We need a six-axis robot arm that stands on the floor on its own plate. We're a specialist robot maker and sell through system integrators. The first of them serve steelworks laboratories, where the arm carries hot-rolled samples between furnace, saw and analyser all day. It should carry 12 kg and reach 1.85 m from its upright axis to the wrist's centre. Count tool and sample in the 12 kg, with their common centre up to 200 mm ahead of the tool flange and 100 mm off its axis. Speeds: 175°/s on the three main axes, then 360, 360 and 500°/s in the wrist. It has to swing right round with no dead sector, tilt the tool 100° each way and roll it a full turn each way. It should return to a taught point within 0.05 mm, approached the same way.

Keep the robot under 320 kg without plate and tool, so a small crane can set it. The tool face is ISO 9409-1-40-4-M6 and the floor anchors are M16. Our existing cabinet feeds the motors at 480 V and gives 24 V. Customers want 6 bar air from an 8 mm hose, and a few signals, at the elbow. The lab is dusty, with splashes but no immersion. No joint may drop when power fails, the arm must still know where it is afterwards, and one joint at a time must be freeable by hand with the drives off. A runaway must end at a solid stop. Ship it with a gripper that holds a sample, or lifts one lying flat.

We'll build about 1,000 a year. It's an upper-middle product: price matters, but downtime costs our customers more, so an integrator must be able to change a motor with hand tools. We're a foundry and machine shop. We cut only cylindrical gears and can't grind their flanks, and our castings are used without heat treatment.

## Design

**What full stretch asks of each joint**

1. The worst hold is the arm level and straight. The payload's lever from axis 2 is 900 + 803 + 85 + 200 = 1,988 mm, so 12 kg gives 234 N·m. The links, estimated at 54, 45, 13 and 7 kg, add about 920 N·m.

| Axis | Holding torque, N·m | Drive, rated / peak | Reduction | Motor rpm at full speed |
|---|---|---|---|---|
| 1 | none | 700 / 1,500 | 153.9 | 4,490 |
| 2 | 1,150 | 1,290 / 2,800 | 145 | 4,230 |
| 3 | 240 | 400 / 800 | 150.3 | 4,380 |
| 4 | 36 | 60 / 120 | 60.7 | 3,640 |
| 5 | 45 | 50 / 70 | 44.5 | 2,670 |
| 6 | 12 | 17 / 30 | 29.8 | 2,480 |

Bought 4,500 rpm servos of 4.9 kW (axes 1 and 2), 1.5 kW (axis 3) and 0.6 kW (wrist) cover this. Axis 2, for example, gets 10.5 × 145 = 1,520 N·m before losses.

**Reaching 1.85 m without a balancer**

2. A serial arm: shoulder 150 mm forward and 445 up, lower arm 900, then an elbow rise of 115 and a forearm of 795. Reach is 150 + 900 + √(115² + 795²) = 1,853 mm. A gantry covering the same circle would be 3.7 m square and fill the lab. A balancer on axis 2 would save motor torque, but the drive already holds 1,150 N·m within its rating, so it would only add mass and a service item.

**Keeping motors and wires out of the wrist**

3. The three wrist motors sit in the elbow housing and drive through the forearm: the tube itself for axis 4, and two shafts, one inside the other, for axes 5 and 6. In the wrist, two 70 mm motors side by side would need 140 mm, more than the whole wrist's 136, and their wires would have to follow 800° of axis 4.

4. The harness runs through hollow reducers at axes 1 and 3 and loops round the outside of axis 2. Its cores lie loose in a braid. Along axis 1, 180° over 260 mm is just under 700° of twist a metre. No robot wire enters the forearm tube.

**Main joints that are also the bearings**

5. Axes 1 to 3 use bought cycloidal units with their own main bearings. A plain planetary gearbox would need a separate large bearing and its seats at each joint. Tilting moment on unit 1 is estimated at 3,030 N·m against a rating of 4,400. At the feet that is 3,030 / 0.365 m = 8.3 kN on one M16 bolt.

6. Motor 1 drives through an idler, which puts it 151.5 mm off the axis. Without the idler it would stand at 100.5 mm, and its raised seat, 134 mm across, would reach to some 33 mm from the axis and foul the harness collar, whose radius is 39.

**Gears with unground flanks**

7. Spur gears are 16MnCr5, hobbed and case-hardened. Each mesh is cut with 0.06 to 0.1 × module of play for growth in the quench. The idler and every motor but no. 2 have 0.2 mm of play in their seats and slide into mesh. On fixed centres, the layshaft and wrist spurs come in grades of tooth thickness.

8. The wrist turns its drive through right angles, which cylindrical gears can't do here. Three spiral bevel sets are bought hardened and lapped, and shims set them.

**Iron where it must be stiff, aluminium where it rides far out**

9. Base, frame, lower arm, forearm tube and wrist are ductile iron. In aluminium, at 70 GPa against about 170, the same lower arm would bend 2.4 times as far. The elbow housing, its nose and its cover are A356, because iron would weigh 2.6 times as much, 900 mm from the shoulder. Four ribs tie the elbow's reducer to its gear case. Their peak stress is estimated at 35 MPa, against 55 that the untreated alloy bears for good.

**Stopping a runaway without losing the full turn**

10. A fixed 26 mm pin against the base's 16 mm lug, at radius 170, would cost at least 42/170 rad = 14° of turn. The pin therefore swings. Peak torque puts 1,500 / 0.17 = 8.8 kN on it. A full-speed overrun, estimated at 1,130 J, bends it, and it is renewed.

11. Axes 2 and 3 end on rubber dampers that meet steel crush cups. The estimates are 48 kN × 22 mm = 1,056 J and 19 kN × 11 mm = 209 J. Cup and damper are renewed after such an overrun.

**Power failure**

12. Every motor has a brake that closes without power. A battery on the connector plate keeps the turn counts. Seven buttons on the 24 V feed, one enable and one per brake, free a single brake only while two are held.

**Making it**

- Castings: sand-cast on patterns, with cores for the rooms inside. Ductile iron rules out die casting, and 1,000 a year pays for patterns and cores where a welded arm would need many fitted pieces. Walls that leave the sand get draft, and machined faces 3 mm of stock.
- Gears (18 kinds): turned, hobbed, hardened; bores and shanks are then ground true to the teeth.
- Shafts, trunnions and tool flange: 42CrMo4, turned, with bearing seats ground.
- Flat covers, brackets and floor plate: laser-cut, so they need no dies.
- Dampers and harness collar: moulded NBR. Flat gaskets: cut on steel-rule dies.
- Bought: motors, reducers, bearings, bevel sets, seals, gripper, valves, sockets.

**Assembly and service**

1. Build reducer 1, its centre wheel, the protector tube and the stop pin into the frame; lower it onto the base and screw up from below.
2. Bolt the base to the floor plate. Fit idler, motor 1, reducer 2, motor 2 and lower arm.
3. Build the upper arm on a bench and screw it to the lower arm. Guide pins lead its nose in before teeth meet.
4. Build the wrist aside and slide it onto two guide pins.
5. Lay the harness; close split clamps, slit grommets and covers round it. The elbow's cover waits until axis 3 has its oil, as it hides those plugs. The connector plate draws out with its tray.
6. Fill with oil (350, 130, 130 and 1,400 ml for axes 1 to 4 besides the reducers' own, 320 for the wrist), then set each zero with gauge pins.
7. Fit valve plate, hoses and gripper.

To change a motor, prop the arm, since the brake leaves with the motor. Drain that gear room, disconnect the motor, take out its four screws and draw it with its pinion. Motors 3 to 6 lie under one cover, which comes off after the valve plate. Every motor but no. 2 must be slid into mesh again. After any change, the axis is set to zero anew with its gauge pins.

**Check against the brief**

- 12 kg at 1.85 m: met, on estimated link masses. Reach is 1,853 mm, and holding torques are within ratings. Axis 5 comes closest: when the load's offset lies level, axis 6's reaction adds to its drive: (0.285 + 0.1) × 117.7 = 45.3 N·m. A rating of 45 would just miss that, so drive 5 is rated 50 N·m; its motor gives 1.3 × 44.5 = 58 before losses. Its bevel teeth, the most loaded at rated torque, see 1,090 MPa at 45 N·m and so 1,090 × √(50 / 45) = 1,150 at 50, against the 1,500 they bear for good. At peak torque the mitre pair sees 1,470, too close for an estimate: it must be calculated in full.
- Speeds: met, for each axis alone and for the wrist's three together. When axes 5 and 6 run flat out in the adding sense, motor 6 needs (83.3 + 60) × 29.75 = 4,260 rpm, or 4,470 when axis 4 adds its 60 × 99/29. That is why its first gear pair has 99:29 teeth: 107:21, on the same centres, would need 6,400 rpm, and the controller would have to slow both axes. The motor still gives 1.3 × 29.75 = 39 N·m before losses, against 17 rated. Its 31 mm pinion enters the gear room through a 34 mm hole.
- Full swing: met, ±180°. The lower arm clears the connector box up to 135° of lean, and the floor ends its lean sooner.
- Tilt 100°: met, ±120° bare and about ±110° with this gripper.
- Roll a full turn each way: met bare, ±400°. Missed with the sample gripper: its tied hoses would kink, so the program keeps to ±150°. A rotary union for air and signals must go behind the gripper; it counts in the 12 kg and pushes gripper and sample forward, so their common centre must be checked against the 200 mm.
- 0.05 mm return: missed in the wrist, to be tested on axes 1 to 3. Play is estimated at up to 6, 7 and 15 arc minutes on axes 4, 5 and 6. At 100 mm from axis 6, 15 minutes is 0.44 mm if the load changes sides. A load balanced about an axis leaves its play free, and a sprung split gear would take up only one of axis 6's four meshes. So each wrist axis needs a light friction drag at its output and a slow last approach, which keep the same flanks touching; both are to be tested.
- Stiffness: the elbow ribs are estimated to let the flange spring 0.55 mm at axis 1's peak torque, so the arm must settle before a fine placement.
- Under 320 kg: met, 284 kg.
- Tool face and anchors: met, with four M6 on a 40 mm circle and four 17.5 mm holes for M16. The base covers the anchors, so on site the plate is bolted down first.
- Air and signals at the elbow: provided; flow to be tested.
- Dust and splashes: to be tested. The base has weep holes, so it must never be immersed.
- No drop: brakes provided, to be tested. Motor 2's must hold 1,150 / 145 = 7.9 N·m.
- Position kept: battery provided, to be tested.
- One joint freed at a time: met for axes 1, 2, 3 and 6, with the 24 V feed on. Freed at full stretch, axis 2 drops with 1,150 / 1.7 = 680 N at the wrist, so the arm must be propped first. Missed for 4 and 5: turning them by hand also moves the joints beyond, whose shafts are held. Will you accept that? The cure would be motors in the wrist, which would make it wider than its 136 mm and lead their wires through axis 4.
- Solid stops: provided on axes 1 to 3; overrun energy to be tested. The pin's 48 kN is 5.4 times its peak load and could take the elbow ribs up to 190 MPa, where as-cast A356 yields near 85 and breaks near 160. Axis 2's cup puts up to 48 × 0.156 = 7.5 kN·m on unit 1, rated 4.4. Both must yield more softly, over a longer path. Missed for axis 2 forward: the elbow reaches 116 mm below its own axis, so a runaway arm strikes the floor at 90° + arcsin((445 + 20 − 116) / 900) = 113°, before its stop at 155°. The forward damper must move 60° round the arm's hub, on a lug still to be worked out, to meet its cup at 95°; full reach takes 90°, and a longer cup, softened to 28 kN for unit 1's sake, folds by 1,056 / 28 = 38 mm, which at radius 156 takes 14° more and ends at 109°, just short of the floor. Axis 5 runs against its own fork just past 120°, with no damper; this gripper strikes the arm sooner. Both blows must be worked out. Missed on axes 4 and 6, which only the controller limits. Both need loose stop rings that lock after the last turn; their room and strength have to be worked out.
- Gripper for held or flat samples: met for cool ones up to 2 kg: friction in the two fingers holds 2 × 0.15 × 250 = 75 N, and the 30 mm suction cup lifts 42 N at 0.6 bar of vacuum. Missed for samples still hot from the furnace, as the cup is NBR and fails near 100 °C. Hot ones need steel fingertips with a lip to reach under them, slotted rests, and the cup and its hose taken off the finger beside them, all to be tested.
- Motor change with hand tools: met, with hex keys, and for motors 1 and 2 also a spanner for the glands and a pin extractor, as their plugs don't pass the glands.
- 480 V and 24 V: motors and brakes take them; whether the cabinet gives 3.5 A at 24 V must be checked.
- All-day duty: the lives of reducers, gears and harness must be worked out.
- Cost: not costed; to be priced before release.

**Still open**

The model doesn't have these changes yet. Release waits for all of them, and for your answer on axes 4 and 5.

design.py (build123d, millimetres) builds the pieces and their assembly, and ends with product, the parts list, where each made piece names the folder of its shop programs. Its other words: bodies: what moves as one, the first standing still; joins: how the copies of a body hold; joints: a tree, each at 0 in the pose drawn; couples: gears, screws, belts and cables; followers: pushed along until they touch; order: each copy with the way it comes from, and how far; show: about six seconds of the product at work; stands: false if it is held, hung or bolted down; mounted: what a wall, door or bench holds; pushed: stays until it is moved on; yearly: how many are made in a year; spec: the ratings, loads, sizes and flows of such a product; drives: what moves each axis; tools: tool points with their payload; harnesses: wires and cables with their ends, holds and runs, cut to length. Part 1 of 5:

FILE: design.py
"""Six-axis floor robot, 12 kg at 1.85 m, on its floor plate and with a sample gripper.

Each link has a frame of its own: X forward, Y to the robot's left, Z up, as the robot stands at zero.
"""
import functools
import math
from bisect import bisect
from collections import defaultdict, namedtuple
from contextlib import contextmanager
from itertools import accumulate

from build123d import *


X, Y, Z = Vector(1, 0, 0), Vector(0, 1, 0), Vector(0, 0, 1)

# Kinds of sizes. "way" points out of the metal; "above" is how far the cut reaches over its face.
Tapped = namedtuple("Tapped", "name spots way d depth through pitch", defaults=[False, None])
Drilled = namedtuple("Drilled", "name spots way d depth kind", defaults=["through"])
Bore = namedtuple("Bore", "name at way d depth cored fit above", defaults=[0, 0, False, 4])
Flat = namedtuple("Flat", "name at way w h above", defaults=[4])
Groove = namedtuple("Groove", "name at way d width depth")
Track = namedtuple("Track", "name at way corners margin width depth")
Gear = namedtuple("Gear", "module teeth start end shift", defaults=[0])
Bevel = namedtuple("Bevel", "module teeth mate shift toe heel spiral")
Key = namedtuple("Key", "width length shaft at")
Ring = namedtuple("Ring", "bore d width")
Motor = namedtuple("Motor", "name size body length flange pilot circle screw shaft shank")
Gearbox = namedtuple("Gearbox", "name d spigot rim flange circle screw count face carrier pilot out_circle out_screw out_count crank hollow")


def polar(radius, angle, about=(0, 0)):
    return about[0] + radius * math.cos(math.radians(angle)), about[1] + radius * math.sin(math.radians(angle))


def circle_of(d, count, first=0, about=(0, 0)):
    return [polar(d / 2, first + 360 * k / count, about) for k in range(count)]


def corners_of(w, h, about=(0, 0)):
    return [(about[0] + u * w / 2, about[1] + v * h / 2) for u, v in ((1, 1), (-1, 1), (-1, -1), (1, -1))]


def across(axis, level=0):
    """The sketch plane square to an axis: (y, z) across X, (x, z) across Y, (x, y) across Z."""
    return Plane.YZ.offset(level) if axis.X else Plane.XZ.offset(-level) if axis.Y else Plane.XY.offset(level)


def spot(axis, level, pair=(0, 0)):
    return across(axis, level).from_local_coords(pair)


def spots(axis, level, pairs):
    return [spot(axis, level, pair) for pair in pairs]


def steps(start, *rows):
    """Corners (radius, z) of a stepped round; each row is a diameter and the z at which it ends."""
    ends = [start, *(z for _, z in rows)]
    return [(d / 2, z) for (d, _), a, b in zip(rows, ends, ends[1:]) for z in (a, b)]


def turned(outside, inside=None, lead=0.5):
    """The half section of a turned piece, with a lead-in chamfer on each square outer edge."""
    loop = outside + (inside or [(0, outside[0][1]), (0, outside[-1][1])])[::-1]
    section = []
    for before, here, after in zip(loop[-1:] + loop, loop, loop[1:] + loop[:1]):
        a, b = Vector(here) - Vector(before), Vector(after) - Vector(here)
        size = min(lead, a.length / 3, b.length / 3)
        if here[0] and a.normalized().cross(b.normalized()).Z > 0.999 and size > 0.25:
            section += [tuple(Vector(here) + way.normalized() * size)[:2] for way in (-a, b)]
        else:
            section.append(here)
    return section


def tip(gear):
    return gear.module * (gear.teeth + 2 + 2 * gear.shift)


def thinning(gear):
    return round(gear.module * (BACKLASH + QUENCH_GROWTH * gear.teeth), 2)


def centres(a, b):
    return a.module * (a.teeth + b.teeth) / 2


# ---------------------------------------------------------------- axes
PLATE_D, PLATE_T = 600, 20
SHOULDER = (150, 445)
LOWER_ARM, ELBOW_RISE, FOREARM, WRIST = 900, 115, 795, 85
POSE = (-115, -23, 51.5, 0, -24.5, 0)
# Over the base's connector box the lower arm is free to 135 degrees only: the controller keeps it out of that corner.
RANGES = ((-180, 180), (-95, 155), (-180, 75), (-400, 400), (-120, 120), (-400, 400))
OVERRUN = 1  # degrees from the end of a range to its damper

# ---------------------------------------------------------------- fits and standard parts
STOCK, DRAFT = 3, 1.5  # on the machined faces of castings, and on the walls that leave the sand
SLIP, PLAY, PRESS, SNUG = 0.12, 0.04, 0.03, 0.01  # SNUG is for ball bearings, and twice that in aluminium
CORD, THIN_CORD, SQUEEZED = 2, 1.5, 0.75  # O-rings, and what their grooves leave of the cord
FLOAT = 0.5  # end float at a shaft's free bearing
# The spur gears' flanks stay as hardened, so each mesh is cut with 0.06 to 0.1 x module of play in place of flank grinding
# Growth of 0.1% in the quench, ovality and 0.02 on the centres leave 0.01 or more of it. Bores and shanks are ground true to the hardened teeth.
# Each mesh is set to 0.02 at its tightest spot: by sliding the motor or idler, or, on fixed centres, by a layshaft or wrist spur
# from grades of tooth thickness 0.02 apart. Axes 4, 5 and 6 then have 6, 7 and 15 arc minutes of play at most.
BACKLASH, QUENCH_GROWTH = 0.02, 0.0004  # off each gear's teeth: of its module, and of its pitch diameter
MESH_PLAY = 0.2  # round the motors' pilots and the idler's axle, which are slid into mesh before they are screwed tight
GAUGE, WRIST_GAUGE = 6, 4  # reamed holes in which a gauge's pins set each axis to zero
GUIDE_PIN, GUIDE_SEAT = (6, 40), 10  # leads a gear case in before any teeth or bearings meet
PITCH = {3: 0.5, 4: 0.7, 5: 0.8, 6: 1, 8: 1.25, 10: 1.5, 12: 1.75, 16: 2}
CLEAR = {3: 3.4, 4: 4.5, 5: 5.5, 6: 6.6, 8: 9, 10: 11, 12: 13.5, 16: 17.5}
CAP_HEAD = {3: (5.5, 2.5), 4: (7, 3), 5: (8.5, 4), 6: (10, 5), 8: (13, 6), 10: (16, 8), 12: (18, 10), 16: (24, 14)}
BUTTON_HEAD = {4: (7.6, 2.5), 5: (9.5, 3), 6: (10.5, 4)}
PLUGS = {10: (1, 15, 8), 16: (1.5, 24, 12)}  # DIN 908: pitch, collar, length
TAPER_PLUGS = {10: 8, 16: 10}  # DIN 906: length
BEARINGS = {"6000": Ring(10, 26, 8), "6004": Ring(20, 42, 12), "6202": Ring(15, 35, 11), "6800": Ring(10, 19, 5),
            "6902": Ring(15, 28, 7), "NKIA5902": Ring(15, 28, 18), "7005": Ring(25, 47, 12), "71808": Ring(40, 52, 7),
            "30202": Ring(15, 35, 11.75), "32916": Ring(80, 110, 20)}
RING_WIDTHS = {"30202": (11, 10)}  # ISO 355: cone and cup, whose backs lie the bearing's width apart
SEAL_1, SEAL_3, SEAL_4, SEAL_5, SEAL_6 = Ring(60, 75, 8), Ring(42, 52, 5), Ring(90, 110, 8), Ring(40, 50, 4), Ring(30, 40, 7)
SHAFT_5_SEAL, SHAFT_6_SEAL = Ring(22, 35, 6), Ring(12, 16, 3)  # keep the wrist's oil from the elbow's
BIG_CLAMP, SMALL_CLAMP, HOSE_GUIDE = Ring(17, 26, 20), Ring(10.5, 20, 16), Ring(25, 33, 20)
CLAMP_SPAN, CLAMP_FOOT, CLAMP_RISE, CLAMP_EARS = 46, 10, 18, 24
FITTING_MOUTH = (16, 0, 11)

# ---------------------------------------------------------------- motors and gearboxes
BIG_MOTOR = Motor("Big motor", 130, 274, 274, 16, 110, 145, 8, 30, 18)
ELBOW_MOTOR = Motor("Elbow motor", 100, 92, 146, 12, 70, 115, 6, 22, 14)
WRIST_MOTOR = Motor("Wrist motor", 70, 140, 140, 8, 40, 80, 5, 15, 10)
MOTOR_NOSE, SHANK_DEPTH = 4, 20  # pilot and shaft end; the pinion's seat in the shaft
TERMINAL_BOX, GLAND_Z, GLAND_SPAN, GLANDS = (112, 76, 34), 257, 30, {"Power gland": 6, "Signal gland": 5.5}
LID_T, LID_SCREWS = 16, corners_of(64, 108)
# Gearbox 1 runs on roller main bearings, rated for a tilting moment of 4400 N m; the arm puts 3030 on them at most.
GEARBOX_1 = Gearbox("Gearbox 1", 182, 34, 222, 20, 202, 10, 12, 44, 156, 96, 120, 10, 12, 86, 64)
GEARBOX_2 = Gearbox("Gearbox 2", 194, 30, 238, 22, 216, 10, 16, 44, 168, 100, 138, 12, 16, 44, 0)
GEARBOX_3 = Gearbox("Gearbox 3", 146, 30, 180, 16, 163, 8, 12, 32, 124, 76, 100, 8, 12, 66, 45)
PILOT_H, COLLAR_T, CRANK_OUT = 4, 3, 8
PILOT_SEAT = PILOT_H + COLLAR_T + SQUEEZED * CORD  # an O-ring holds the protector's collar against the carrier, which so seats on its face alone
GASKET_T, GASKET_GAP, FOAM_T, FOAM_GAP = 1.5, 1.25, 3, 2  # as cut and as fitted
SPACER = Ring(6.2, 8, FOAM_GAP)  # carries a screw's load past foam or rubber

# ---------------------------------------------------------------- base
FEET, FOOT_H, FOOT_W = [(245, 0), (-125, 210), (-125, -210)], 45, 74
BASE_TOP, BASE_CEILING, BASE_REAR, BASE_WALL, BOTTOM_SEAT = 162, 140, -300, 9, 10
SKIRT = [(0, 3), (196, 3), (192, 98, 16), (106, 151, 8), (87, 153, 4), (86, BASE_TOP + STOCK), (0, BASE_TOP + STOCK)]
SKIRT_ROOM = [(0, -30), (141, -30), (141, 26, 4), (185, 26, 8), (182, 92, 10), (146, 113, 10), (94, 113, 10), (74, BASE_CEILING - STOCK, 3),
              (29, BASE_CEILING - STOCK), (29, 195), (0, 195)]
STOP_SEATS, STOP_SEAT = 16, (106, 124, 34)  # seats for extra stops: inner radius, floor, width
BUTTRESS = [((280, 0, 50), (1, 0, 0.04)), ((280, 0, 50), (1, 0, 0.9)), ((208, 0, 130), (0.02, 0, 1)), ((0, 0, 0), (-1, 0, 0)), *(((0, 54 * v, 0), (0, v, 0.025)) for v in (1, -1))]
BOLT_WELL = 70
BOX_W, BOX_TOP, BOX_R, BOX_FRONT, PIN_SWEEP = 276, 182, 24, 182, 189
PANEL_Z, PANEL, PANEL_T, PANEL_OPENING = 93, (270, 172, 22), 5, (232, 132, 12)
PANEL_SCREWS = corners_of(244, 144) + corners_of(84, 152) + [(126, 0), (-126, 0)]
POWER_AT, SIGNAL_AT, AIR_AT, BATTERY_AT = (-90, 0), (-44, -44), (-44, -14), (-44, 30)
EARTH_SCREWS, BASE_EARTH = [(-94, 57), (-76, 57), (-100, -53)], Vector(-250, 70, 146)  # from the socket, to the base and to the lower arm
POWER_CUTOUT, POWER_SCREWS, SIGNAL_D, SIGNAL_SCREWS = (34, 66), corners_of(32, 80), 24, corners_of(28, 28)
MEASURE_BOARD, MEASURE_AT, BRAKE_BOARD, BRAKE_AT = (124, 72), (46, -21), (124, 46), (46, 40)
BOARD_T, BOARD_INSET, STANDOFF_D, STANDOFF_H = 1.6, 8, 4.2, 14
BUTTONS = [(-42 + 14 * k, 8) for k in range(7)]  # the enable button and one for each brake, 0.9 under the plate's face, behind a membrane
BATTERY = (30, 52, 15)
STRAP_LEVEL = PANEL_T + FOAM_GAP + BATTERY[2]
MOTOR_AMPS, BRAKE_AMPS = (7.5, 7.5, 3, 1.5, 1.5, 1.5), (0.7, 0.7, 0.5, 0.3, 0.3, 0.3)
RESOLVER_NETS = ("EXC{plug}", "GND", "SIN{axis}", "GND", "COS{axis}", "GND", "PTC{axis}", "GND", "GND")  # four pairs and the screens
BOTTOM_D, BOTTOM_T, BOTTOM_SCREWS = 316, 6, circle_of(300, 6, 30)
# The harness is clamped to a tray on the connector plate, and comes out with it like a drawer
TRAY_Z, TRAY_T, TRAY_FLANGE, TRAY_NECK, TRAY_CLAMPS = 30, 4, 26, (-6, 40), [(150, -33), (150, 33)]
TRAY_HEAD = [(70, TRAY_NECK[0], 20), (134, -66, 8), (164, -66, 8), (164, 66, 8), (134, 66, 8), (70, TRAY_NECK[1], 20)]
TRAY_SCREWS = [(4, 18), (30, 18)]
WEEP_D, BOTTOM_WEEPS, BOX_WEEPS = 8, circle_of(240, 2), [(-262, 90), (-262, -90)]
SKIRT_PAD, BOX_BOSS = (132, 86, 2), (-154, 126)
CARRIER_DRAIN, CARRIER_DOWEL, DRAIN_SLOPE = 105, 285, 10  # degrees
SLEEVE_D, SLEEVE_SEAT, WASHER_FACE = 25, 3, 42.5
GUIDE_SLEEVE = turned(steps(0, (SLEEVE_D - PLAY, 12)), steps(0, (17, 12)))
STOP_R, STOP_FACE = 170, 212
STOP_LUG = [((0, 0, 160), (0, 0, 1)), ((24 - STOP_R, 0, 160), (1, 0, 0.03)), ((-23 - STOP_R, 0, 0), (-1, 0, 0)), *(((0, 8 * v, 160), (0, v, 0.3)) for v in (1, -1))]
# The peak torque of axis 1 puts 9 kN on the stop, and 240 MPa in the pin. Stretched out at full speed and load, arm and motor carry 1130 J.
# The pin then bends by 30 of the 39 degrees that would let it over the lug, and is renewed; its 48 kN put 320 MPa of shear in the hardened axle and 160 in the lug.
STOP_PIN_D, STOP_PIN_LENGTH, STOP_HEAD, STOP_TAIL, STOP_AXLE, STOP_SWING = 26, 85, (34, 14), (20, 38), (16, 55), 23
AXLE_SLOT = STOP_AXLE[0] + 0.1
STOP_POCKET = (STOP_HEAD[0] + 1, 48.5, 49)
STOP_PIN = turned([*steps(-STOP_PIN_LENGTH, (STOP_PIN_D, -STOP_HEAD[1] - 5)), *steps(-STOP_HEAD[1], STOP_HEAD), (STOP_TAIL[0] / 2, STOP_TAIL[1])], lead=1.5)
STOP_PIN_HOLE = Drilled("axle", [X * STOP_HEAD[0] / 2], X, STOP_AXLE[0], STOP_HEAD[0], "reamed")
STOP_BRACKET, STOP_SCREWS = (12, 48, 4), [(STOP_R - 24 * u, 17 * u) for u in (1, -1)]

PLATE_CUTS = [Tapped("robot bolts", spots(Z, PLATE_T, FEET), Z, 16, PLATE_T, True),
              Drilled("anchors", spots(Z, PLATE_T, circle_of(340, 4, 45)), Z, CLEAR[16], PLATE_T, "sunk"),  # for the site's ISO 10642 M16 anchor screws
              *(Bore("guide sleeve seat", at, Z, SLEEVE_D, SLEEVE_SEAT, 0, True, 0) for at in spots(Z, PLATE_T, FEET[1:]))]
CARRIER_1_HOLES = Drilled("carrier screws", spots(Z, BASE_CEILING, circle_of(GEARBOX_1.out_circle, GEARBOX_1.out_count)), -Z, CLEAR[10], BASE_TOP - BASE_CEILING)
BOTTOM_HOLES = Tapped("bottom plate screws", spots(Z, BOTTOM_SEAT, BOTTOM_SCREWS), -Z, 6, 10)
PANEL_HOLES = Tapped("connector plate screws", spots(X, BASE_REAR, [(u, v + PANEL_Z) for u, v in PANEL_SCREWS]), -X, 6, 11)
FOOT_HOLES = Drilled("foot bolts", spots(Z, WASHER_FACE, FEET), Z, CLEAR[16], WASHER_FACE)
EXTRA_STOP_HOLES = Tapped("extra stop screws", spots(Z, STOP_SEAT[1], circle_of(244, STOP_SEATS, 180 / STOP_SEATS)[1:-1]), Z, 10, 11, True)
BASE_EARTH_HOLE = Tapped("earth screw", [BASE_EARTH], -X, 5, 10)
DRAIN_WAY = Vector(*polar(math.cos(math.radians(DRAIN_SLOPE)), CARRIER_DRAIN), -math.sin(math.radians(DRAIN_SLOPE)))
BASE_PLUG = Tapped("oil drain", [spot(Z, 141, polar(106, CARRIER_DRAIN))], DRAIN_WAY, 10, 10, False, 1)  # empties gearbox 1 through its carrier
DRAIN_PORT, DOWEL_SEAT = spots(Z, BASE_TOP, [polar(GEARBOX_1.out_circle / 2, angle) for angle in (CARRIER_DRAIN, CARRIER_DOWEL)])
GAUGE_1 = (-168, -102)
BASE_HOLES = [EXTRA_STOP_HOLES, BASE_EARTH_HOLE, BASE_PLUG, Drilled("oil way", BASE_PLUG.spots, DRAIN_WAY, 5, 46, "blind"),
              Drilled("weep holes", spots(Z, 3, BOX_WEEPS), -Z, WEEP_D, BASE_WALL), Drilled("zero gauge", [spot(Z, BOX_TOP, GAUGE_1)], Z, GAUGE, 12, "jig-reamed")]
BASE_CUTS = [*(Bore("sole", at, -Z, 64) for at in spots(Z, 0, FEET)),
             *(Bore("guide sleeve seat", at, -Z, SLEEVE_D, 9, 0, True, 0) for at in spots(Z, 0, FEET[1:])),
             Bore("bottom plate seat", spot(Z, BOTTOM_SEAT), -Z, BOTTOM_D + 2, 0, 282, above=8),
             Bore("screw face", spot(Z, BASE_CEILING), -Z, 140, 0, 58),
             Bore("gearbox face", spot(Z, BASE_TOP), Z, 178, 0, 58),
             Bore("gearbox pilot", spot(Z, BASE_TOP), Z, GEARBOX_1.pilot, PILOT_SEAT, 58, True, 0),
             Drilled("drain seal seat", [DRAIN_PORT], Z, 12.5, 1.2, "flat"), Drilled("drain port", [DRAIN_PORT], Z, 6, 16, "blind"),
             Drilled("dowel", [DOWEL_SEAT], Z, 6, 9, "reamed"),
             Drilled("washer faces", spots(Z, FOOT_H + 2, FEET), Z, 36, FOOT_H + 2 - WASHER_FACE, "flat"),
             Bore("earth face", BASE_EARTH, -X, 22),
             Flat("connector face", spot(X, BASE_REAR, (0, PANEL_Z)), -X, 286, 190),
             CARRIER_1_HOLES, BOTTOM_HOLES, PANEL_HOLES, FOOT_HOLES, *BASE_HOLES]

# ---------------------------------------------------------------- frame, with the gears of axes 1 and 2
SEAT_1 = BASE_TOP + GEARBOX_1.face
GEAR_FLOOR, GEAR_ROOF, DECK, MOTOR_1_FACE = 240, 268, 284, 288
BOWL = [(0, 160), (121, 160, 4), (140, 205, 90), (141, DECK - 4, 34), (60, DECK), (0, DECK)]
WHEEL_1, IDLER, PINION_1, PINION_2 = Gear(1.5, 114, -3, 13), Gear(1.5, 34, 0, 14), Gear(1.5, 20, 25, 43), Gear(1.5, 17, 26, 56)
MOTOR_1_ANGLE, GEARBOX_1_TURN = 188, 23
IDLER_AT = polar(centres(WHEEL_1, IDLER), MOTOR_1_ANGLE)
MOTOR_1_AT = polar(centres(IDLER, PINION_1), MOTOR_1_ANGLE, IDLER_AT)
IDLER_Z, IDLER_SEAT = 247, 8
DRUM_D, DRUM_RIM, DISH_FLOOR, MOTOR_2_FACE, SEAT_2 = 272, 35, -16, -12, -62
PEDESTAL = [(280, 410), (228, 266, 45), (135, 220), (60, 220), (44, 300, 30), (26, 395)]
PEDESTAL_POCKET = [(70, 292, 6), (66, 332, 6), (150, 308, 60), (222, 322, 6), (208, 280, 12), (148, 268, 6), (148, 292, 6)]
DISH = [(0, DISH_FLOOR), (104, DISH_FLOOR, 4), (108, DISH_FLOOR + 8, 4), (124, DISH_FLOOR + 8, 7), (127, DRUM_RIM + 5), (0, DRUM_RIM + 5)]
LIFTING_EYE = [(120, 574), (-16, 568, 26), (-18, 440), (120, 440)]
EYE_HOLE = [(50, 553, 9), (1, 551, 14), (0, 494, 9)]
BACK_WEB = [(60, 520), (-68, 438, 30), (-80, 270), (60, 270)]
HOOD = [(40, 512), (-52, 452, 14), (-60, 395, 14), (40, 350)]
GUSSET, GUSSET_FACE = [(42, 518), (4, 492, 20), (-26, 450, 10), (22, 394)], 24
GUSSET_HOLE = Tapped("cable bracket hole", [Vector(-2, GUSSET_FACE, 452)], Y, 8, 12)
FRAME_CLAMPS, CLAMP_SEAT = [(-41, -96), (-18, 78)], 305
DECK_HOLE, DECK_COLLAR, COLLAR_WAYS = 68, (78, 3, 4), [(0, -11), (0, 15)]  # the collar's flange, its thickness and its depth in the deck
GAUGE_2 = 145  # above axis 2
FAN_EARS = [(MOTOR_1_AT[0] + u, MOTOR_1_AT[1] - 78) for u in (-42, 20)]
# Besides what the gearboxes hold, axes 1 to 4 take 350, 130, 130 and 1400 ml of oil and the wrist 320; the rest of each room stays air
BOWL_PLUGS = [((-17, 133, 250), 16), ((-60, 120, 228), 10), ((10, 128, 196), 10)]  # oil level, the gear room's drain, and a look at the gearbox's rim
LEVEL_SLOPE = 25  # the level plug's way climbs to 262.6, so the oil stands over the gears, whose meshes end at 261
DECK_PLUG = Tapped("oil filler", [Vector(-56, -68, DECK - 1)], Z, 10, 15, True, 1)
DISH_PLUG_ANGLES = (12, 160, 270)
DISH_PLUGS = [polar(84, angle, SHOULDER) for angle in DISH_PLUG_ANGLES]

CASE_1_HOLES = Tapped("gearbox 1 screws", spots(Z, SEAT_1, circle_of(GEARBOX_1.circle, GEARBOX_1.count, GEARBOX_1_TURN)), -Z, 10, 18)
CASE_2_HOLES = Tapped("gearbox 2 screws", spots(Y, SEAT_2, circle_of(GEARBOX_2.circle, GEARBOX_2.count, 0, SHOULDER)), -Y, 10, 21)
MOTOR_1_HOLES = Tapped("motor 1 screws", spots(Z, MOTOR_1_FACE, circle_of(BIG_MOTOR.circle, 4, 45, MOTOR_1_AT)), Z, 8, 14)
MOTOR_2_HOLES = Tapped("motor 2 screws", spots(Y, MOTOR_2_FACE, circle_of(BIG_MOTOR.circle, 4, 45, SHOULDER)), Y, 8, 11.5)
STOP_HOLES = Tapped("stop bracket screws", spots(Z, STOP_FACE, STOP_SCREWS), -Z, 6, 14)
FRAME_CLAMP_HOLES = Tapped("clamp screws", spots(Z, CLAMP_SEAT, [(x + u * CLAMP_SPAN / 2, y) for x, y in FRAME_CLAMPS for u in (-1, 1)]), Z, 6, 8)
FAN_HOLES = Tapped("fan bracket holes", spots(Z, DECK - 4, FAN_EARS), Z, 8, 12, True)
FRAME_TOOLING = Drilled("tooling holes", [Vector(-57, -38, 345), Vector(190, DRUM_RIM, 298), Vector(130, -20, 590)], Y, 8, 40)
FRAME_GAUGES = [Drilled("zero gauge", [spot(Z, DECK - 4, GAUGE_1)], Z, GAUGE, 13, "jig-reamed"),
                Drilled("zero gauge", [Vector(SHOULDER[0], -20, SHOULDER[1] + GAUGE_2)], Y, GAUGE, 41, "jig-reamed")]
FRAME_PLUGS = [*(Tapped("oil plug", [Vector(at)], Y, d, PLUGS[d][2] + 3, False, PLUGS[d][0]) for at, d in BOWL_PLUGS[:2]),
               Tapped("oil leak check", [Vector(BOWL_PLUGS[2][0])], Y, 10, 15, True, 1),
               Tapped("oil plugs", spots(Y, MOTOR_2_FACE, DISH_PLUGS), Y, 10, 18, True, 1)]
FRAME_CUTS = [Bore("gearbox 1 face", spot(Z, SEAT_1), -Z, GEARBOX_1.rim + 3, 0, 176),
              Bore("gearbox 1 seat", spot(Z, SEAT_1), -Z, GEARBOX_1.d, GEARBOX_1.spigot + 2, 176, True, 0),
              Bore("seal seat", spot(Z, GEAR_ROOF), -Z, SEAL_1.d, SEAL_1.width + 1, 64, True, 1),
              Flat("stop pin face", spot(Z, STOP_FACE, (STOP_R + 4, 0)), -Z, 78, 72, 24),
              Bore("collar seat", spot(Z, GEAR_ROOF + SEAL_1.width + 1), -Z, DECK_HOLE, 8, 64, above=0),
              Flat("stop pin pocket", spot(Z, STOP_FACE + STOP_POCKET[2], (STOP_R, 0)), -Z, *STOP_POCKET),
              Flat("stop axle slot", spot(Z, STOP_FACE + AXLE_SLOT, (STOP_R, 0)), -Z, STOP_AXLE[1] + 15, AXLE_SLOT, AXLE_SLOT),
              Flat("motor 1 face", spot(Z, MOTOR_1_FACE, MOTOR_1_AT), Z, 140, 140),
              Bore("motor 1 pilot", spot(Z, MOTOR_1_FACE, MOTOR_1_AT), Z, BIG_MOTOR.pilot + MESH_PLAY, 21, 104, True, 0),
              Bore("idler face", spot(Z, IDLER_Z, IDLER_AT), Z, 26),
              Bore("idler axle seat", spot(Z, IDLER_Z, IDLER_AT), Z, 15 + MESH_PLAY, IDLER_SEAT, 0, True, 0),
              Tapped("idler screw", [spot(Z, IDLER_Z - IDLER_SEAT, IDLER_AT)], Z, 8, 15),
              *(Flat("clamp seat", at, Z, 70, 26) for at in spots(Z, CLAMP_SEAT, FRAME_CLAMPS)),
              Bore("gearbox 2 face", spot(Y, SEAT_2, SHOULDER), -Y, GEARBOX_2.rim + 8, 0, 188),
              Bore("gearbox 2 seat", spot(Y, SEAT_2, SHOULDER), -Y, GEARBOX_2.d, GEARBOX_2.spigot + 1, 188, True, 0),
              Flat("motor 2 face", spot(Y, MOTOR_2_FACE, SHOULDER), Y, 140, 140),
              Drilled("plug faces", spots(Y, MOTOR_2_FACE + STOCK, DISH_PLUGS), Y, 29, STOCK, "flat"),
              Bore("motor 2 pilot", spot(Y, MOTOR_2_FACE, SHOULDER), Y, BIG_MOTOR.pilot, 19, 104, True, 0),
              *(Drilled("plug recess", [Vector(at) + Y * 12], Y, PLUGS[d][1] + 5, 12, "flat") for at, d in BOWL_PLUGS),
              Drilled("oil way", [Vector(BOWL_PLUGS[0][0]) - Z * 3.5], Vector(0, *polar(1, -LEVEL_SLOPE)), 6, 47, "blind"),
              Drilled("oil drain", [Vector(BOWL_PLUGS[1][0]) - Z * 2], Vector(0, *polar(1, -17)), 4.5, 58),
              CASE_1_HOLES, CASE_2_HOLES, MOTOR_1_HOLES, MOTOR_2_HOLES, STOP_HOLES, FRAME_CLAMP_HOLES, FAN_HOLES, GUSSET_HOLE, FRAME_TOOLING, *FRAME_GAUGES, *FRAME_PLUGS, DECK_PLUG]

# ---------------------------------------------------------------- lower arm
# Rows: height above axis 2, rear and front edge, outer and inner face, fullness, parting.
ARM_PARTING, ARM_WALL = -168, 10
ARM_ROWS = [(z, rear, front, outer, inner, 6, ARM_PARTING) for z, rear, front, outer, inner in (
    (-108, -108, 108, -220, -118), (24, -106, 106, -220, -118), (140, -90, 92, -218, -118), (300, -87, 89, -214, -118),
    (530, -82, 78, -210, -118), (730, -73, 72, -210, -122), (880, -80, 80, -214, -126), (982, -82, 82, -214, -126))]
ARM_ENDS = dict(start=(108, "z"), end=(82, "z"), at=Plane((0, 0, 0), x_dir=Z, z_dir=Y))
ARM_RIDGE, ARM_RIDGE_W = [(80, 304), (92, 304, 3), (81, 530, 300), (74, 690), (66, 720), (72, 530)], 16  # along the front edge, on the parting
ELBOW, SEAT_3 = (0, LOWER_ARM), -94
Hub = namedtuple("Hub", "at gearbox face boss seat cored opening cover_face cover")
LOWER_HUB = Hub((0, 0), GEARBOX_2, SEAT_2 - GEARBOX_2.face, 180, -131, 80, 164, -223, 194)
UPPER_HUB = Hub(ELBOW, GEARBOX_3, SEAT_3 - GEARBOX_3.face, 134, -144, 42, 120, -217, 148)
HUB_COVER_T, GROMMET, SLIT = 2, Ring(38, 48, 12), 0.4
WINDOWS, WINDOW = [(-8, 446), (-6, 607)], (60, 86, 22)
CABLE_COVER_AT, CABLE_COVER_FACE, CABLE_COVER, CABLE_COVER_T = (0, 446), -215, (108, 160, 14), 6
CABLE_OPENING, CABLE_COVER_SCREWS = (72, 124, 14), corners_of(90, 136)
SHOULDER_DAMPER, SHOULDER_DAMPERS, SHOULDER_DAMPER_FACE = (42, 50, 34), [(32, 153), (-52, 153)], -114
DAMPER_LAND = (56, 72, 7, (58, 157))
ELBOW_DAMPER, ELBOW_DAMPER_AT, ELBOW_DAMPER_FACE = (36, 56, 20), (34, 772), -119
BUMPER_AT, BUMPER_FACE, DAMPER_SPAN, DAMPER_ROOF = (-172, 268), 91, 26, 6
# Each damper is a rubber cap on a cast post.
DAMPERS = [*((SHOULDER_DAMPER, Y, SHOULDER_DAMPER_FACE, at) for at in SHOULDER_DAMPERS), (ELBOW_DAMPER, Y, ELBOW_DAMPER_FACE, ELBOW_DAMPER_AT), (ELBOW_DAMPER, X, BUMPER_FACE, BUMPER_AT)]
# Stretched out at full speed and load, axis 2 brings 1050 J to a stop, with its motor and the arm's fall. The damper then meets a steel cup
# The cup folds up by 22 at 48 kN, and both are renewed; that puts 165 MPa in the post and 50 in the lug. It bears the 26 kN of peak torque and weight unharmed.
BUFFER, BUFFER_HEAD, BUFFER_SEAT, BUFFER_Y, BUFFER_LEAN = Ring(21, 25, 43), 30, 6, -98, 10
BUFFER_LUG = (40, 35, 8)
# Axis 3 brings 200 J to a stop in the same way. Its damper meets a smaller cup on the elbow housing, which folds up by 11 at 19 kN
# and bears the 8.6 kN of peak torque and weight unharmed
ELBOW_BUFFER, ELBOW_BUFFER_HEAD, ELBOW_BUFFER_Y = Ring(13.5, 16, 30), 19, -108
ELBOW_LUG, ELBOW_LUG_R = (40, 25, 16, 64), 4  # width, height, and length at its top and at its foot


def buffer_section(cup, head):
    return turned(steps(-BUFFER_SEAT, (cup.d + 2 * PRESS, 0), (cup.d + 4, 3), (cup.d, cup.width - 4), (head, cup.width)),
                  steps(-BUFFER_SEAT, (cup.bore, cup.width - 4), (0, cup.width)))


def buffer_place(side, angle, damper):
    """A buffer's foot on the frame. It leans toward the damper's path, and its rim meets the damper just past the end of the range."""
    head = damper[0] + side * (SHOULDER_DAMPER[0] / 2 + polar(BUFFER_HEAD / 2, BUFFER_LEAN)[1])
    arm = Pos(spot(Y, BUFFER_Y, SHOULDER)) * Rot(0, angle + side * OVERRUN, 0)
    return arm * Pos(head, 0, damper[1]) * Rot(0, side * (BUFFER_LEAN - 90), 0) * Pos(0, 0, -BUFFER.width)


def elbow_buffer_place(side, angle):
    """The same on the elbow housing. Both faces of this damper lie ahead of the arm's middle, so both cups lean the same way."""
    head = ELBOW_DAMPER_AT[0] + side * (ELBOW_DAMPER[0] / 2 + polar(ELBOW_BUFFER_HEAD / 2, BUFFER_LEAN)[1])
    arm = Rot(0, -angle - side * OVERRUN, 0) * Pos(0, ELBOW_BUFFER_Y, -LOWER_ARM)
    return arm * Pos(head, 0, ELBOW_DAMPER_AT[1]) * Rot(0, -BUFFER_LEAN - side * 90, 0) * Pos(0, 0, -ELBOW_BUFFER.width)


STOP_BUFFER, ELBOW_BUFFER_SECTION = buffer_section(BUFFER, BUFFER_HEAD), buffer_section(ELBOW_BUFFER, ELBOW_BUFFER_HEAD)
BUFFERS = [buffer_place(*row) for row in zip((1, -1), RANGES[1][::-1], SHOULDER_DAMPERS)]
ELBOW_BUFFERS = [elbow_buffer_place(*row) for row in zip((-1, 1), RANGES[2])]
BUFFER_SEATS, ELBOW_BUFFER_SEATS = ([Drilled("buffer seat", [place.position], place.z_axis.direction, cup.d, BUFFER_SEAT + 1, "reamed") for place in places]
                                    for cup, places in ((BUFFER, BUFFERS), (ELBOW_BUFFER, ELBOW_BUFFERS)))


def damper_screws(at):
    return [(at[0], at[1] + v * DAMPER_SPAN / 2) for v in (-1, 1)]


def hub_screws(hub):
    box = hub.gearbox
    return Drilled("carrier screws", spots(Y, hub.seat, circle_of(box.out_circle, box.out_count, 0, hub.at)), -Y, CLEAR[box.out_screw], hub.face - hub.seat)


def hub_cover_screws(hub):
    return Tapped("hub cover screws", spots(Y, hub.cover_face, circle_of(hub.cover - 14, 6, 0, hub.at)), -Y, 5, 10)


CABLE_COVER_HOLES = Tapped("cable cover screws", spots(Y, CABLE_COVER_FACE, [(u, v + CABLE_COVER_AT[1]) for u, v in CABLE_COVER_SCREWS]), -Y, 6, 9)
DAMPER_HOLES = [Tapped("damper screws", spots(way, face + size[2] - DAMPER_ROOF, damper_screws(at)), way, 6, 12) for size, way, face, at in DAMPERS]
GAUGE_3 = (-30, -100)  # from axis 3
ARM_EARTH_HOLE = Tapped("earth screw", [Vector(25, -140, 496)], -Y, 5, 9)  # inside, behind the cable cover
ARM_GAUGES = Drilled("zero gauges", [Vector(0, -118, GAUGE_2), Vector(GAUGE_3[0], -123.5, LOWER_ARM + GAUGE_3[1])], Y, GAUGE, 13, "jig-reamed")
GAUGE_WAY = Drilled("gauge way", [Vector(GAUGE_3[0], -212, LOWER_ARM + GAUGE_3[1])], -Y, 9, 14)
TOOLING_HOLES = [Drilled("tooling holes", [spot(Y, face + size[2] - DAMPER_ROOF, at) for size, _, face, at in DAMPERS[:3]], Y, 9, 50),
                 Drilled("tooling holes", [spot(Y, skin, at) for skin, (*_, at) in zip((-218, -218, -211), DAMPERS)], -Y, 9, 20)]
ARM_CUTS = [*(cut for hub in (LOWER_HUB, UPPER_HUB) for cut in (
                Bore("gearbox face", spot(Y, hub.face, hub.at), Y, hub.boss + 4, 0, hub.cored),
                Bore("gearbox pilot", spot(Y, hub.face, hub.at), Y, hub.gearbox.pilot, PILOT_SEAT, hub.cored, True, 0),
                Bore("cover face", spot(Y, hub.cover_face, hub.at), -Y, hub.cover + 6, 0, hub.opening),
                Bore("screw face", spot(Y, hub.seat, hub.at), -Y, hub.opening - 4, 0, hub.cored),
                hub_screws(hub), hub_cover_screws(hub))),
            Flat("cable cover face", spot(Y, CABLE_COVER_FACE, CABLE_COVER_AT), -Y, CABLE_COVER[0] + 6, CABLE_COVER[1] + 6),
            Bore("earth face", ARM_EARTH_HOLE.spots[0], -Y, 18),
            CABLE_COVER_HOLES, ARM_EARTH_HOLE, ARM_GAUGES, GAUGE_WAY, *DAMPER_HOLES, *TOOLING_HOLES]

# ---------------------------------------------------------------- elbow housing, with the gears of axes 3 to 6
# The skin's facets: a point on each and its outward normal.
UPPER_FACETS = [((0, 88, 0), (0, 1, 0)), ((0, -99, 0), (0, -1, 0)), ((60, 0, 222), (0.05, 0.02, 1)), ((60, 0, 222), (-0.02, 0.03, 1)), ((-56, 0, 220), (-0.2, 0.03, 1)),
                ((-132, 0, 120), (-1, 0.02, 0)), ((0, 0, -32), (0, 0, -1))]
LOWER_FACETS = [((0, 128, 0), (0, 1, 0)), ((22, 128, 0), (0.36, 1, 0)), ((95, 88, 84), (-0.15, 0.6, 1)), ((-138, 0, -12), (-1, 0.02, 0.2)),
                ((-138, 0, -18), (-0.9, 0.02, -0.44)), ((-98, 0, -96), (-0.2, 0.02, -1)), ((10, 0, -116), (0.04, 0.02, -1)), ((134, 0, -60), (1, 0, -0.1)),
                ((108, 0, -112), (0.8, 0, -0.7)),
                ((-136, 76, -14), (-0.9, 0.28, -0.44)), ((-136, 76, -12), (-1, 0.3, 0.2)), ((-98, 76, -94), (-0.2, 0.26, -1))]
UPPER_R, LOWER_R, COVER_WALL, COVER_BEAD = 32, 12, 4.5, (10, 1.5)
SEAM_X, SEAM_Y, CASE_FACE, NOSE_FLANGE, NOSE_END, NOSE_D = 97, -82, 175, 189, 284, 144
AXIS_4 = (0, ELBOW_RISE)
WHEEL_3, PINION_3 = Gear(1.5, 73, -3, 11), Gear(1.5, 17, 17, 33)
PINION_4, WHEEL_4, LAY_PINION, TUBE_WHEEL = Gear(1, 17, 18, 30), Gear(1, 119, 113, 123), Gear(1.25, 12, 153, 174, 0.3), Gear(1.25, 104, 155, 173, -0.3)
PINION_5, WHEEL_5, PINION_6, WHEEL_6 = Gear(1, 17, 44, 56), Gear(1, 119, 139, 149), Gear(1, 29, 31, 43), Gear(1, 99, 126, 136)
MOTOR_3_ANGLE, LAY_ANGLE, MOTOR_4_ANGLE, MOTOR_5_ANGLE, MOTOR_6_ANGLE = 200, 259, 28, 123, 55
MOTOR_3_AT = polar(centres(WHEEL_3, PINION_3), MOTOR_3_ANGLE)
LAY_AT = polar(centres(TUBE_WHEEL, LAY_PINION), LAY_ANGLE, AXIS_4)
WRIST_MOTORS = [polar(centres(WHEEL_4, PINION_4), MOTOR_4_ANGLE, LAY_AT), polar(centres(WHEEL_5, PINION_5), MOTOR_5_ANGLE, AXIS_4),
                polar(centres(WHEEL_6, PINION_6), MOTOR_6_ANGLE, AXIS_4)]
MOTOR_3_FACE, GEAR_3_ROOF, MOTOR_FACE, CASE_FLOOR, BEARING_FACE = -27, -42, 94, 109, 111
GEAR_ROOM = [(70, 194, 36), (-82, 196, 48), (-82, -22, 62), (70, -22, 58)]
DRUM = [(0, SEAT_3 - STOCK), (92, SEAT_3 - STOCK), (91, -68, 4), (80, -64, 4), (76, -36, 8), (62, MOTOR_3_FACE + STOCK), (0, MOTOR_3_FACE + STOCK)]
# Four ribs, with three bays between them, tie the drum of gearbox 3 to the gear case
# The peak torque of axis 1 bends them with 390 N m: 35 MPa at most, and 0.55 of spring at the tool flange. As cast, the alloy bears 55 for good.
RIBS, RIB_TOP, RIB_FILLET = [(8, -69), (SEAM_X + 6, -80), (SEAM_X + 6, 126), (-12, 68)], -32, 6
# A bay: its lower and upper edge at the gear case, the upper edge over axis 3, the drum's diameter there, and its floor.
RIB_BAYS = [(-66, -32, -32, 163, -63), (-20, 36, 36, 163, -63), (48, 110, 61, 163, -63), (49, 109, 60, 186, SEAM_Y)]
NOSE_SCREWS, NOSE_DOWELS = [(67, 195), (-76, 194), (-77, -12), (66, -11)], [(80, 172), (-86, 6)]
COVER_SCREWS, COVER_RIBS, COVER_EARS = [(-106, 186), (-112, 70), (-48, -95)], (135, 180, 259), [(103, -10), (-50, -101)]
AIR_WAY, AIR_PORTS = (76, 122), [Vector(162, 87, 122), Vector(147, 87, 122)]
VALVE_FACE, VALVE_PLATE_T, VALVE_PLATE_SCREWS = 90, 5, [(112, 182), (112, 108)]
VALVE_PLATE = [(138, 203, 6), (-48, 194, 6), (-44, 84, 6), (127.5, 93, 4), (135, 30, 4), (147, 30, 4), (138, 94)]  # the hose pack is tied to its tongue
BOX_AT, JUNCTION_BOX, BOX_NOSE, VALVE_AT, VALVE = (20, 147), (88, 88, 34), (42, 122), (108, 146), (56, 40, 26)
ELBOW_CLAMP = (16, -4)
NOSE_RIB, REAR_BEARING, FRONT_BEARING, GAUGE_4 = (42, 48), 178, 254, -63
CUP_SEAT, SHIM_T = BEARINGS["32916"].d - 0.08, 0.5  # the cups stay tight in warm aluminium; shims are picked by thickness

CASE_3_HOLES = Tapped("gearbox 3 screws", spots(Y, SEAT_3, circle_of(GEARBOX_3.circle, GEARBOX_3.count)), -Y, 8, 21)
MOTOR_3_HOLES = Tapped("motor 3 screws", spots(Y, MOTOR_3_FACE, circle_of(ELBOW_MOTOR.circle, 4, MOTOR_3_ANGLE + 45, MOTOR_3_AT)), Y, 6, 9.6)
WRIST_MOTOR_HOLES = [Tapped("motor screws", spots(X, MOTOR_FACE, circle_of(WRIST_MOTOR.circle, 4, 45, at)), -X, 5, 9.5) for at in WRIST_MOTORS]
NOSE_HOLES = Tapped("nose screws", spots(X, CASE_FACE, NOSE_SCREWS), X, 10, 27)
NOSE_WASHER = Ring(10.5, 18, 1.6)
COVER_HOLES = Drilled("cover screws", spots(Y, SEAT_3, COVER_SCREWS), -Y, CLEAR[6], SEAM_Y - SEAT_3)
EAR_HOLES = Drilled("cover screw", spots(X, SEAM_X + 12, COVER_EARS), X, CLEAR[6], 12)
ELBOW_CLAMP_HOLES = Tapped("clamp screws", spots(X, MOTOR_FACE, [(ELBOW_CLAMP[0] + u * CLAMP_SPAN / 2, ELBOW_CLAMP[1]) for u in (-1, 1)]), -X, 6, 8)
VALVE_PLATE_HOLES = Tapped("valve plate screws", spots(Y, VALVE_FACE, VALVE_PLATE_SCREWS), Y, 6, 11)
NOSE_SEAL = Track("seal groove", spot(X, CASE_FACE), X, GEAR_ROOM, 4.5, 2.5, SQUEEZED * CORD)
HOUSING_PLUGS = [Tapped("oil filler", [Vector(142, 0, 216)], Z, 16, 22, True, 1.5), Tapped("oil plugs", spots(Y, MOTOR_3_FACE, [(18, 48), (30, -42)]), Y, 10, 15, True, 1)]
HOUSING_GAUGE = Drilled("zero gauge", [spot(Y, SEAT_3, GAUGE_3)], -Y, GAUGE, 7, "reamed")
HOUSING_CUTS = [Bore("gearbox 3 face", spot(Y, SEAT_3), -Y, GEARBOX_3.rim + 8, 0, 140),
                Bore("gearbox 3 seat", spot(Y, SEAT_3), -Y, GEARBOX_3.d, GEARBOX_3.spigot + 1, 140, True, 0),
                Bore("seal seat", spot(Y, GEAR_3_ROOF), -Y, SEAL_3.d, SEAL_3.width + 1, 46, True, 1),
                Bore("drum face", spot(Y, MOTOR_3_FACE, (-10, 0)), Y, 156, 0, 0),
                Bore("motor 3 face", spot(Y, MOTOR_3_FACE, MOTOR_3_AT), Y, 140, 0, 64),
                Bore("motor 3 pilot", spot(Y, MOTOR_3_FACE, MOTOR_3_AT), Y, ELBOW_MOTOR.pilot + MESH_PLAY, 6, 38, True, 0),
                *(Bore("valve plate pad", at, Y, 26) for at in VALVE_PLATE_HOLES.spots),
                *(Bore("air port face", at, Y, 20, above=2) for at in AIR_PORTS),
                Flat("nose face", spot(X, CASE_FACE, (-3, 98)), X, 196, 274),
                *(cut for at in (AXIS_4, LAY_AT) for cut in (
                    Bore("bearing boss", spot(X, BEARING_FACE, at), X, 42),
                    Bore("bearing seat", spot(X, BEARING_FACE, at), X, 26 - 2 * SNUG, 8, 0, True, 0),
                    Bore("ring relief", spot(X, BEARING_FACE - 8, at), X, 21, 1, above=0))),
                *(cut for at in WRIST_MOTORS for cut in (
                    Flat("motor face", spot(X, MOTOR_FACE, at), -X, 73, 73),
                    Bore("motor pilot", spot(X, MOTOR_FACE, at), -X, WRIST_MOTOR.pilot + MESH_PLAY, 6, 0, True, 0),
                    Bore("pinion way", spot(X, MOTOR_FACE + 6, at), -X, 34, CASE_FLOOR - MOTOR_FACE - 5.5, above=0))),
                Flat("clamp seat", spot(X, MOTOR_FACE, ELBOW_CLAMP), -X, 68, 26),
                Drilled("filler face", [Vector(142, 0, 220)], Z, 28, 4, "flat"),
                Drilled("cover screw recess", spots(X, SEAM_X + 36, COVER_EARS), X, 13, 24, "flat"),
                Drilled("guide pins", spots(X, CASE_FACE, NOSE_DOWELS), X, GUIDE_PIN[0], GUIDE_PIN[1] - GUIDE_SEAT + 1, "reamed"),
                Drilled("air way", [spot(X, SEAM_X, AIR_WAY)], -X, 6, AIR_PORTS[0].X - SEAM_X + 2, "blind"),
                Tapped("air inlet", [spot(X, SEAM_X, AIR_WAY)], -X, 8, 8, False, 1),
                Tapped("air outlet", AIR_PORTS, Y, 8, 10, False, 1),
                NOSE_SEAL, CASE_3_HOLES, MOTOR_3_HOLES, *WRIST_MOTOR_HOLES, NOSE_HOLES, COVER_HOLES, EAR_HOLES, ELBOW_CLAMP_HOLES, VALVE_PLATE_HOLES, HOUSING_GAUGE, *HOUSING_PLUGS]
COVER_CUTS = [Tapped("rim screws", spots(Y, SEAM_Y + FOAM_GAP, COVER_SCREWS), -Y, 6, 13), Tapped("ear screw", spots(X, SEAM_X - FOAM_GAP, COVER_EARS), X, 6, 13),
              Drilled("junction box entry", [spot(Y, 88, BOX_NOSE)], Y, 20, 6)]
NOSE_PLUG = Tapped("oil drain", [spot(X, NOSE_END, NOSE_RIB)], X, 10, 11, False, 1)
NOSE_CUTS = [Flat("joint face", spot(X, CASE_FACE, (-3, 98)), -X, 196, 274),
             Bore("rear bearing seat", spot(X, CASE_FACE, AXIS_4), -X, CUP_SEAT, REAR_BEARING + 20 - CASE_FACE, 102, True, 0),
             Bore("layshaft bearing seat", spot(X, CASE_FACE, LAY_AT), -X, 26 - 2 * SNUG, 8, 0, True, 0),
             Bore("ring relief", spot(X, CASE_FACE + 8, LAY_AT), -X, 21, 1, above=0),
             Drilled("guide pins", spots(X, CASE_FACE, NOSE_DOWELS), -X, GUIDE_PIN[0], GUIDE_SEAT, "reamed"),
             Drilled("zero gauge", [Vector(NOSE_END, GAUGE_4, ELBOW_RISE)], X, WRIST_GAUGE, 8, "reamed"),
             Bore("end face", spot(X, NOSE_END, AXIS_4), X, 196, 0, 102),
             Bore("front bearing seat", spot(X, NOSE_END, AXIS_4), X, CUP_SEAT, NOSE_END - FRONT_BEARING, 102, True, 0),
             Drilled("screw faces", spots(X, NOSE_FLANGE + 2, NOSE_SCREWS), X, 19, 2, "flat"),
             Drilled("screws", spots(X, NOSE_FLANGE, NOSE_SCREWS), X, CLEAR[10], NOSE_FLANGE - CASE_FACE),
             Drilled("oil way", [spot(X, CASE_FACE, NOSE_RIB)], -X, 9, 98), NOSE_PLUG]

# ---------------------------------------------------------------- forearm tube and wrist
TUBE_START, TUBE_COLLAR, TUBE_WEB, TUBE_END = 167, 286, 651, 690
TUBE_SKIN = [(70, TUBE_COLLAR - STOCK), (70, 297, 5), (50, 316, 30), (44, 400, 300), (42, 556, 60), (69, 608, 40), (67, TUBE_END + STOCK)]
TUBE_ROOM = [(15.5, 120), (15.5, 190, 3), (29, 202, 8), (29, 290, 20), (39, 325, 20), (36, 400), (34, 560, 30), (58, 610, 12), (58, 628, 8), (15.5, 628, 2), (15.5, 660)]
SPUR_ROOM, LAY_OFFSET = (118, 58), 34
# The spur of axis 5 passes clear of the smaller pinion of axis 6 as the wrist goes on.
SUN_5, SPUR_5, SUN_6, SPUR_6 = Gear(1, 28, 660, 670), Gear(1, 40, 20, 30), Gear(1, 23, 674, 684), Gear(1, 45, 6, 16)
SPUR_HUB, SPUR_HUB_D = 30, 21
WRIST_SCREWS, WRIST_DOWELS, WRIST_SEAL = corners_of(38, 98), [(40, 36), (-40, -36)], (122, CORD)
DRESS_PAD, DRESS_AT = 71, (668, -10)
WRIST_BACK = TUBE_END - FOREARM
WRIST_ROWS = [(WRIST_BACK - STOCK, -67, 67, -67, 67, 2, 0), (-80, -65, 65, -66, 66, 2.5, 0), (-45, -58, 58, -65, 65, 4, 0), (-8, -57, 57, -66, 66, 5, 0), (66, -57, 57, -66, 66, 5, 0)]
FORK, TILT_R, TILT_NOSE_D, TILT_END = 34, 32.5, 63, 62
CHEEK, CHEEK_D, CROWN_ROOM, TILT_BEARING, TILT_SEAL = 59, 124, 102, 40, 35.7
CHEEK_SCREWS = circle_of(114, 16, 11.25)
OIL_WAYS, FILLER_WAY = corners_of(85, 42), (0, 26)  # from the spur room to both crown wheels, low and high, and to the plug

RING_ROOM = 2 * SQUEEZED * THIN_CORD  # on the diameter
# The shop has no bevel generator: the three spiral bevel sets come hardened and lapped in pairs, and shims set each gear to its marked distance.
# Flank pressure at rated and peak torque, with a load factor of 1.5: 1150 and 1360 MPa at axis 5, 1110 and 1470 in the mitre pair; they bear 1500 for good.
BEVEL_PINION, CROWN = Bevel(2, 11, 49, 0.35, 38.2, 49.5, 35), Bevel(2, 49, 11, -0.35, 38.2, 49.2, -35)
MITRE = Bevel(2, 20, 20, 0, 12.6, 21.1, 30)
FLANGE_MITRE, MITRE_ROOM = MITRE._replace(spiral=-MITRE.spiral), 43
BEVEL_ADDENDUM, BEVEL_DEDENDUM, BEVEL_PLAY = 0.8, 1, 0.05
# A pinion's front bearing carries 1.8 kN across and 0.9 along at rated torque, against a rating of 15: over 20000 hours at full speed.
PINION_BEARING, FLANGE_BEARING = BEARINGS["30202"], BEARINGS["7005"]
PINION_SHOULDER, PINION_ROOM, PINION_CORE, RETAINER_T, RETAINER_SCREWS = 54, 32, 19, 4, corners_of(30, 42)
# The two 30202 stand back to back. Their cups and spacer fill the seat, and each cone stands out of its cup; room and spacer clear the cages.
CONE_WIDTH, CUP_WIDTH = RING_WIDTHS["30202"]
CONE_STAND = PINION_BEARING.width - CUP_WIDTH
CUP_SHOULDER, CONE_BACK, PINION_ROOM_FLOOR = PINION_SHOULDER + CONE_STAND, CONE_STAND - WRIST_BACK, 41.5
CROWN_SCREWS, CAP_SCREWS = circle_of(28, 6, 30), circle_of(56, 6, 30)
TOOL_SCREWS, TOOL_DOWEL, TOOL_BORE, TOOL_SPIGOT = circle_of(40, 4, 45), (0, 20), 25, 50  # ISO 9409-1-40-4-M6

WRIST_HOLES = Drilled("wrist screws", spots(X, WRIST_BACK + 16, WRIST_SCREWS), X, CLEAR[8], 16)
DRESS_HOLES = Tapped("hose guide screws", spots(Y, DRESS_PAD, [(DRESS_AT[0], DRESS_AT[1] + v * CLAMP_SPAN / 2) for v in (-1, 1)]), Y, 6, 8)
FLARE_WAY = Vector(0, *polar(1, 36))
FLARE_PLUG = Tapped("oil plug", [X * 663 + FLARE_WAY * 67.5], FLARE_WAY, 16, 30, True, 1.5)
TUBE_HOLES = [Tapped("wheel screws", spots(X, TUBE_START, circle_of(62, 8)), -X, 6, 14), FLARE_PLUG,
              Drilled("zero gauge", [Vector(TUBE_COLLAR, GAUGE_4, 0)], -X, WRIST_GAUGE, 21, "jig-reamed")]
TUBE_CUTS = [Bore("wrist face", spot(X, TUBE_END), X, 156, 0, 56, above=5),
             Bore("shaft bearing seat", spot(X, TUBE_WEB), X, 42 - SNUG, 12, 31, True, 1),
             Bore("shaft seal seat", spot(X, TUBE_WEB - 12), X, SHAFT_5_SEAL.d, SHAFT_5_SEAL.width + 1, 31, True, 0),
             Flat("clamp seat", spot(Y, DRESS_PAD, DRESS_AT), Y, 32, 72),
             Groove("seal groove", spot(X, TUBE_END), X, sum(WRIST_SEAL), 2.5, SQUEEZED * CORD),
             Tapped("wrist screws", spots(X, TUBE_END, WRIST_SCREWS), X, 8, 17),
             Drilled("guide pins", spots(X, TUBE_END, WRIST_DOWELS), X, GUIDE_PIN[0], GUIDE_SEAT, "reamed"), DRESS_HOLES, *TUBE_HOLES]
CHEEK_HOLES = [Tapped("side cover screws", spots(Y, side * CHEEK, CHEEK_SCREWS), Y * side, 4, 7.5) for side in (1, -1)]
RETAINER_HOLES = Tapped("retainer screws", spots(X, WRIST_BACK, RETAINER_SCREWS), -X, 4, 10)
WRIST_PLUG = Tapped("oil plug", [Vector(-88, 0, 62)], Z, 10, 11, False, 1)
# One gauge with three pins, in cheek, tilt body and tool flange, sets axes 5 and 6 from below.
CHEEK_GAUGE = Drilled("zero gauge", [Vector(0, -44, -CHEEK_D / 2)], -Z, WRIST_GAUGE, 5, "jig-reamed")
WRIST_CUTS = [Bore("joint face", spot(X, WRIST_BACK), -X, 142, above=6),
              *(cut for side in (1, -1) for cut in (
                  Bore("pinion bearing seat", spot(X, WRIST_BACK, (side * LAY_OFFSET, 0)), -X, PINION_BEARING.d, -WRIST_BACK - CUP_SHOULDER, PINION_CORE, True, 0),
                  Bore("pinion room", spot(X, -CUP_SHOULDER, (side * LAY_OFFSET, 0)), -X, PINION_ROOM, CUP_SHOULDER - PINION_ROOM_FLOOR, above=0),
                  Bore("pinion toe room", spot(X, -PINION_ROOM_FLOOR, (side * LAY_OFFSET, 0)), -X, 24, 4, above=0),
                  Bore("cheek face", spot(Y, side * CHEEK), Y * side, CHEEK_D + 3, 0, 96, above=6),
                  Bore("cover seat", spot(Y, side * CHEEK), Y * side, CROWN_ROOM + 2, 5, 96, True, 0),
                  Bore("cover seal seat", spot(Y, side * CHEEK), Y * side, CROWN_ROOM + 2 + RING_ROOM, 2.2, 96, True, 0),
                  Bore("bearing boss", spot(Y, side * (TILT_BEARING + 7)), Y * side, 70, 0, 44),
                  Bore("tilt bearing seat", spot(Y, side * (TILT_BEARING + 7)), Y * side, 52, 7, 44, True, 0),
                  Bore("seal seat", spot(Y, side * TILT_BEARING), Y * side, SEAL_5.d, TILT_BEARING - TILT_SEAL, 44, False, 0),
                  Bore("trunnion way", spot(Y, side * TILT_SEAL), Y * side, MITRE_ROOM + 4, 3, 44, False, 0))),
              Bore("shaft bearing seat", spot(X, WRIST_BACK), -X, 19 - SNUG, 5, 0, True, 0),
              Bore("ring relief", spot(X, WRIST_BACK + 5), -X, 16, 1, above=0),
              Drilled("oil way", [spot(X, WRIST_BACK + 6)], -X, 6, 21, "blind"),
              Drilled("crown room ways", spots(X, WRIST_BACK, OIL_WAYS), -X, 5, 60), Drilled("filler way", [spot(X, WRIST_BACK, FILLER_WAY)], -X, 5, 17, "blind"),
              Drilled("guide pins", spots(X, WRIST_BACK, WRIST_DOWELS), -X, GUIDE_PIN[0], GUIDE_PIN[1] - GUIDE_SEAT + 1, "reamed"),
              Drilled("screw seal seats", spots(X, WRIST_BACK, WRIST_SCREWS), -X, 12.5, 1.2, "flat"),
              Drilled("screw wells", spots(X, -52, WRIST_SCREWS), X, 15, 37, "flat"),
              Drilled("plug recess", [WRIST_PLUG.spots[0] + Z * 6], Z, 18, 6, "flat"), Drilled("oil way", WRIST_PLUG.spots, Z, 6, 62, "blind"),
              WRIST_HOLES, *CHEEK_HOLES, RETAINER_HOLES, WRIST_PLUG, CHEEK_GAUGE]
CROWN_HOLES = Tapped("crown wheel screws", spots(Y, -28, CROWN_SCREWS), -Y, 5, 8, True)
CAP_HOLES = Tapped("cap screws", spots(X, TILT_END, CAP_SCREWS), X, 3, 8)
TRUNNION_LOCK = Tapped("trunnion screw", [Vector(0, 27, -TILT_R)], -Z, 5, 11.5, True)
TILT_HOLES = [TRUNNION_LOCK, Drilled("zero gauge", [Vector(44, 0, -TILT_NOSE_D / 2)], -Z, WRIST_GAUGE, 5, "jig-reamed")]
TILT_CUTS = [*(Bore("side face", spot(Y, side * TILT_R), Y * side, 62) for side in (1, -1)),
             Bore("trunnion seat", spot(Y, TILT_R), Y, MITRE_ROOM, TILT_R + 20, 0, True, 0),
             Bore("trunnion pilot", spot(Y, -TILT_R), -Y, 40, 4.5, 0, True, 0),
             Bore("nose face", spot(X, TILT_END), X, 68, 0, 32),
             Bore("gear way", spot(X, TILT_END), X, MITRE_ROOM + 0.4, TILT_END - 13, 32, above=0),
             Bore("cap seal seat", spot(X, TILT_END), X, FLANGE_BEARING.d + RING_ROOM, 2, MITRE_ROOM, True, 0),
             Bore("flange bearing seat", spot(X, TILT_END - 2), X, FLANGE_BEARING.d, 36, MITRE_ROOM, True, 0),
             Drilled("oil way", [Y * -28], -Y, 6, 8), CROWN_HOLES, CAP_HOLES, *TILT_HOLES]
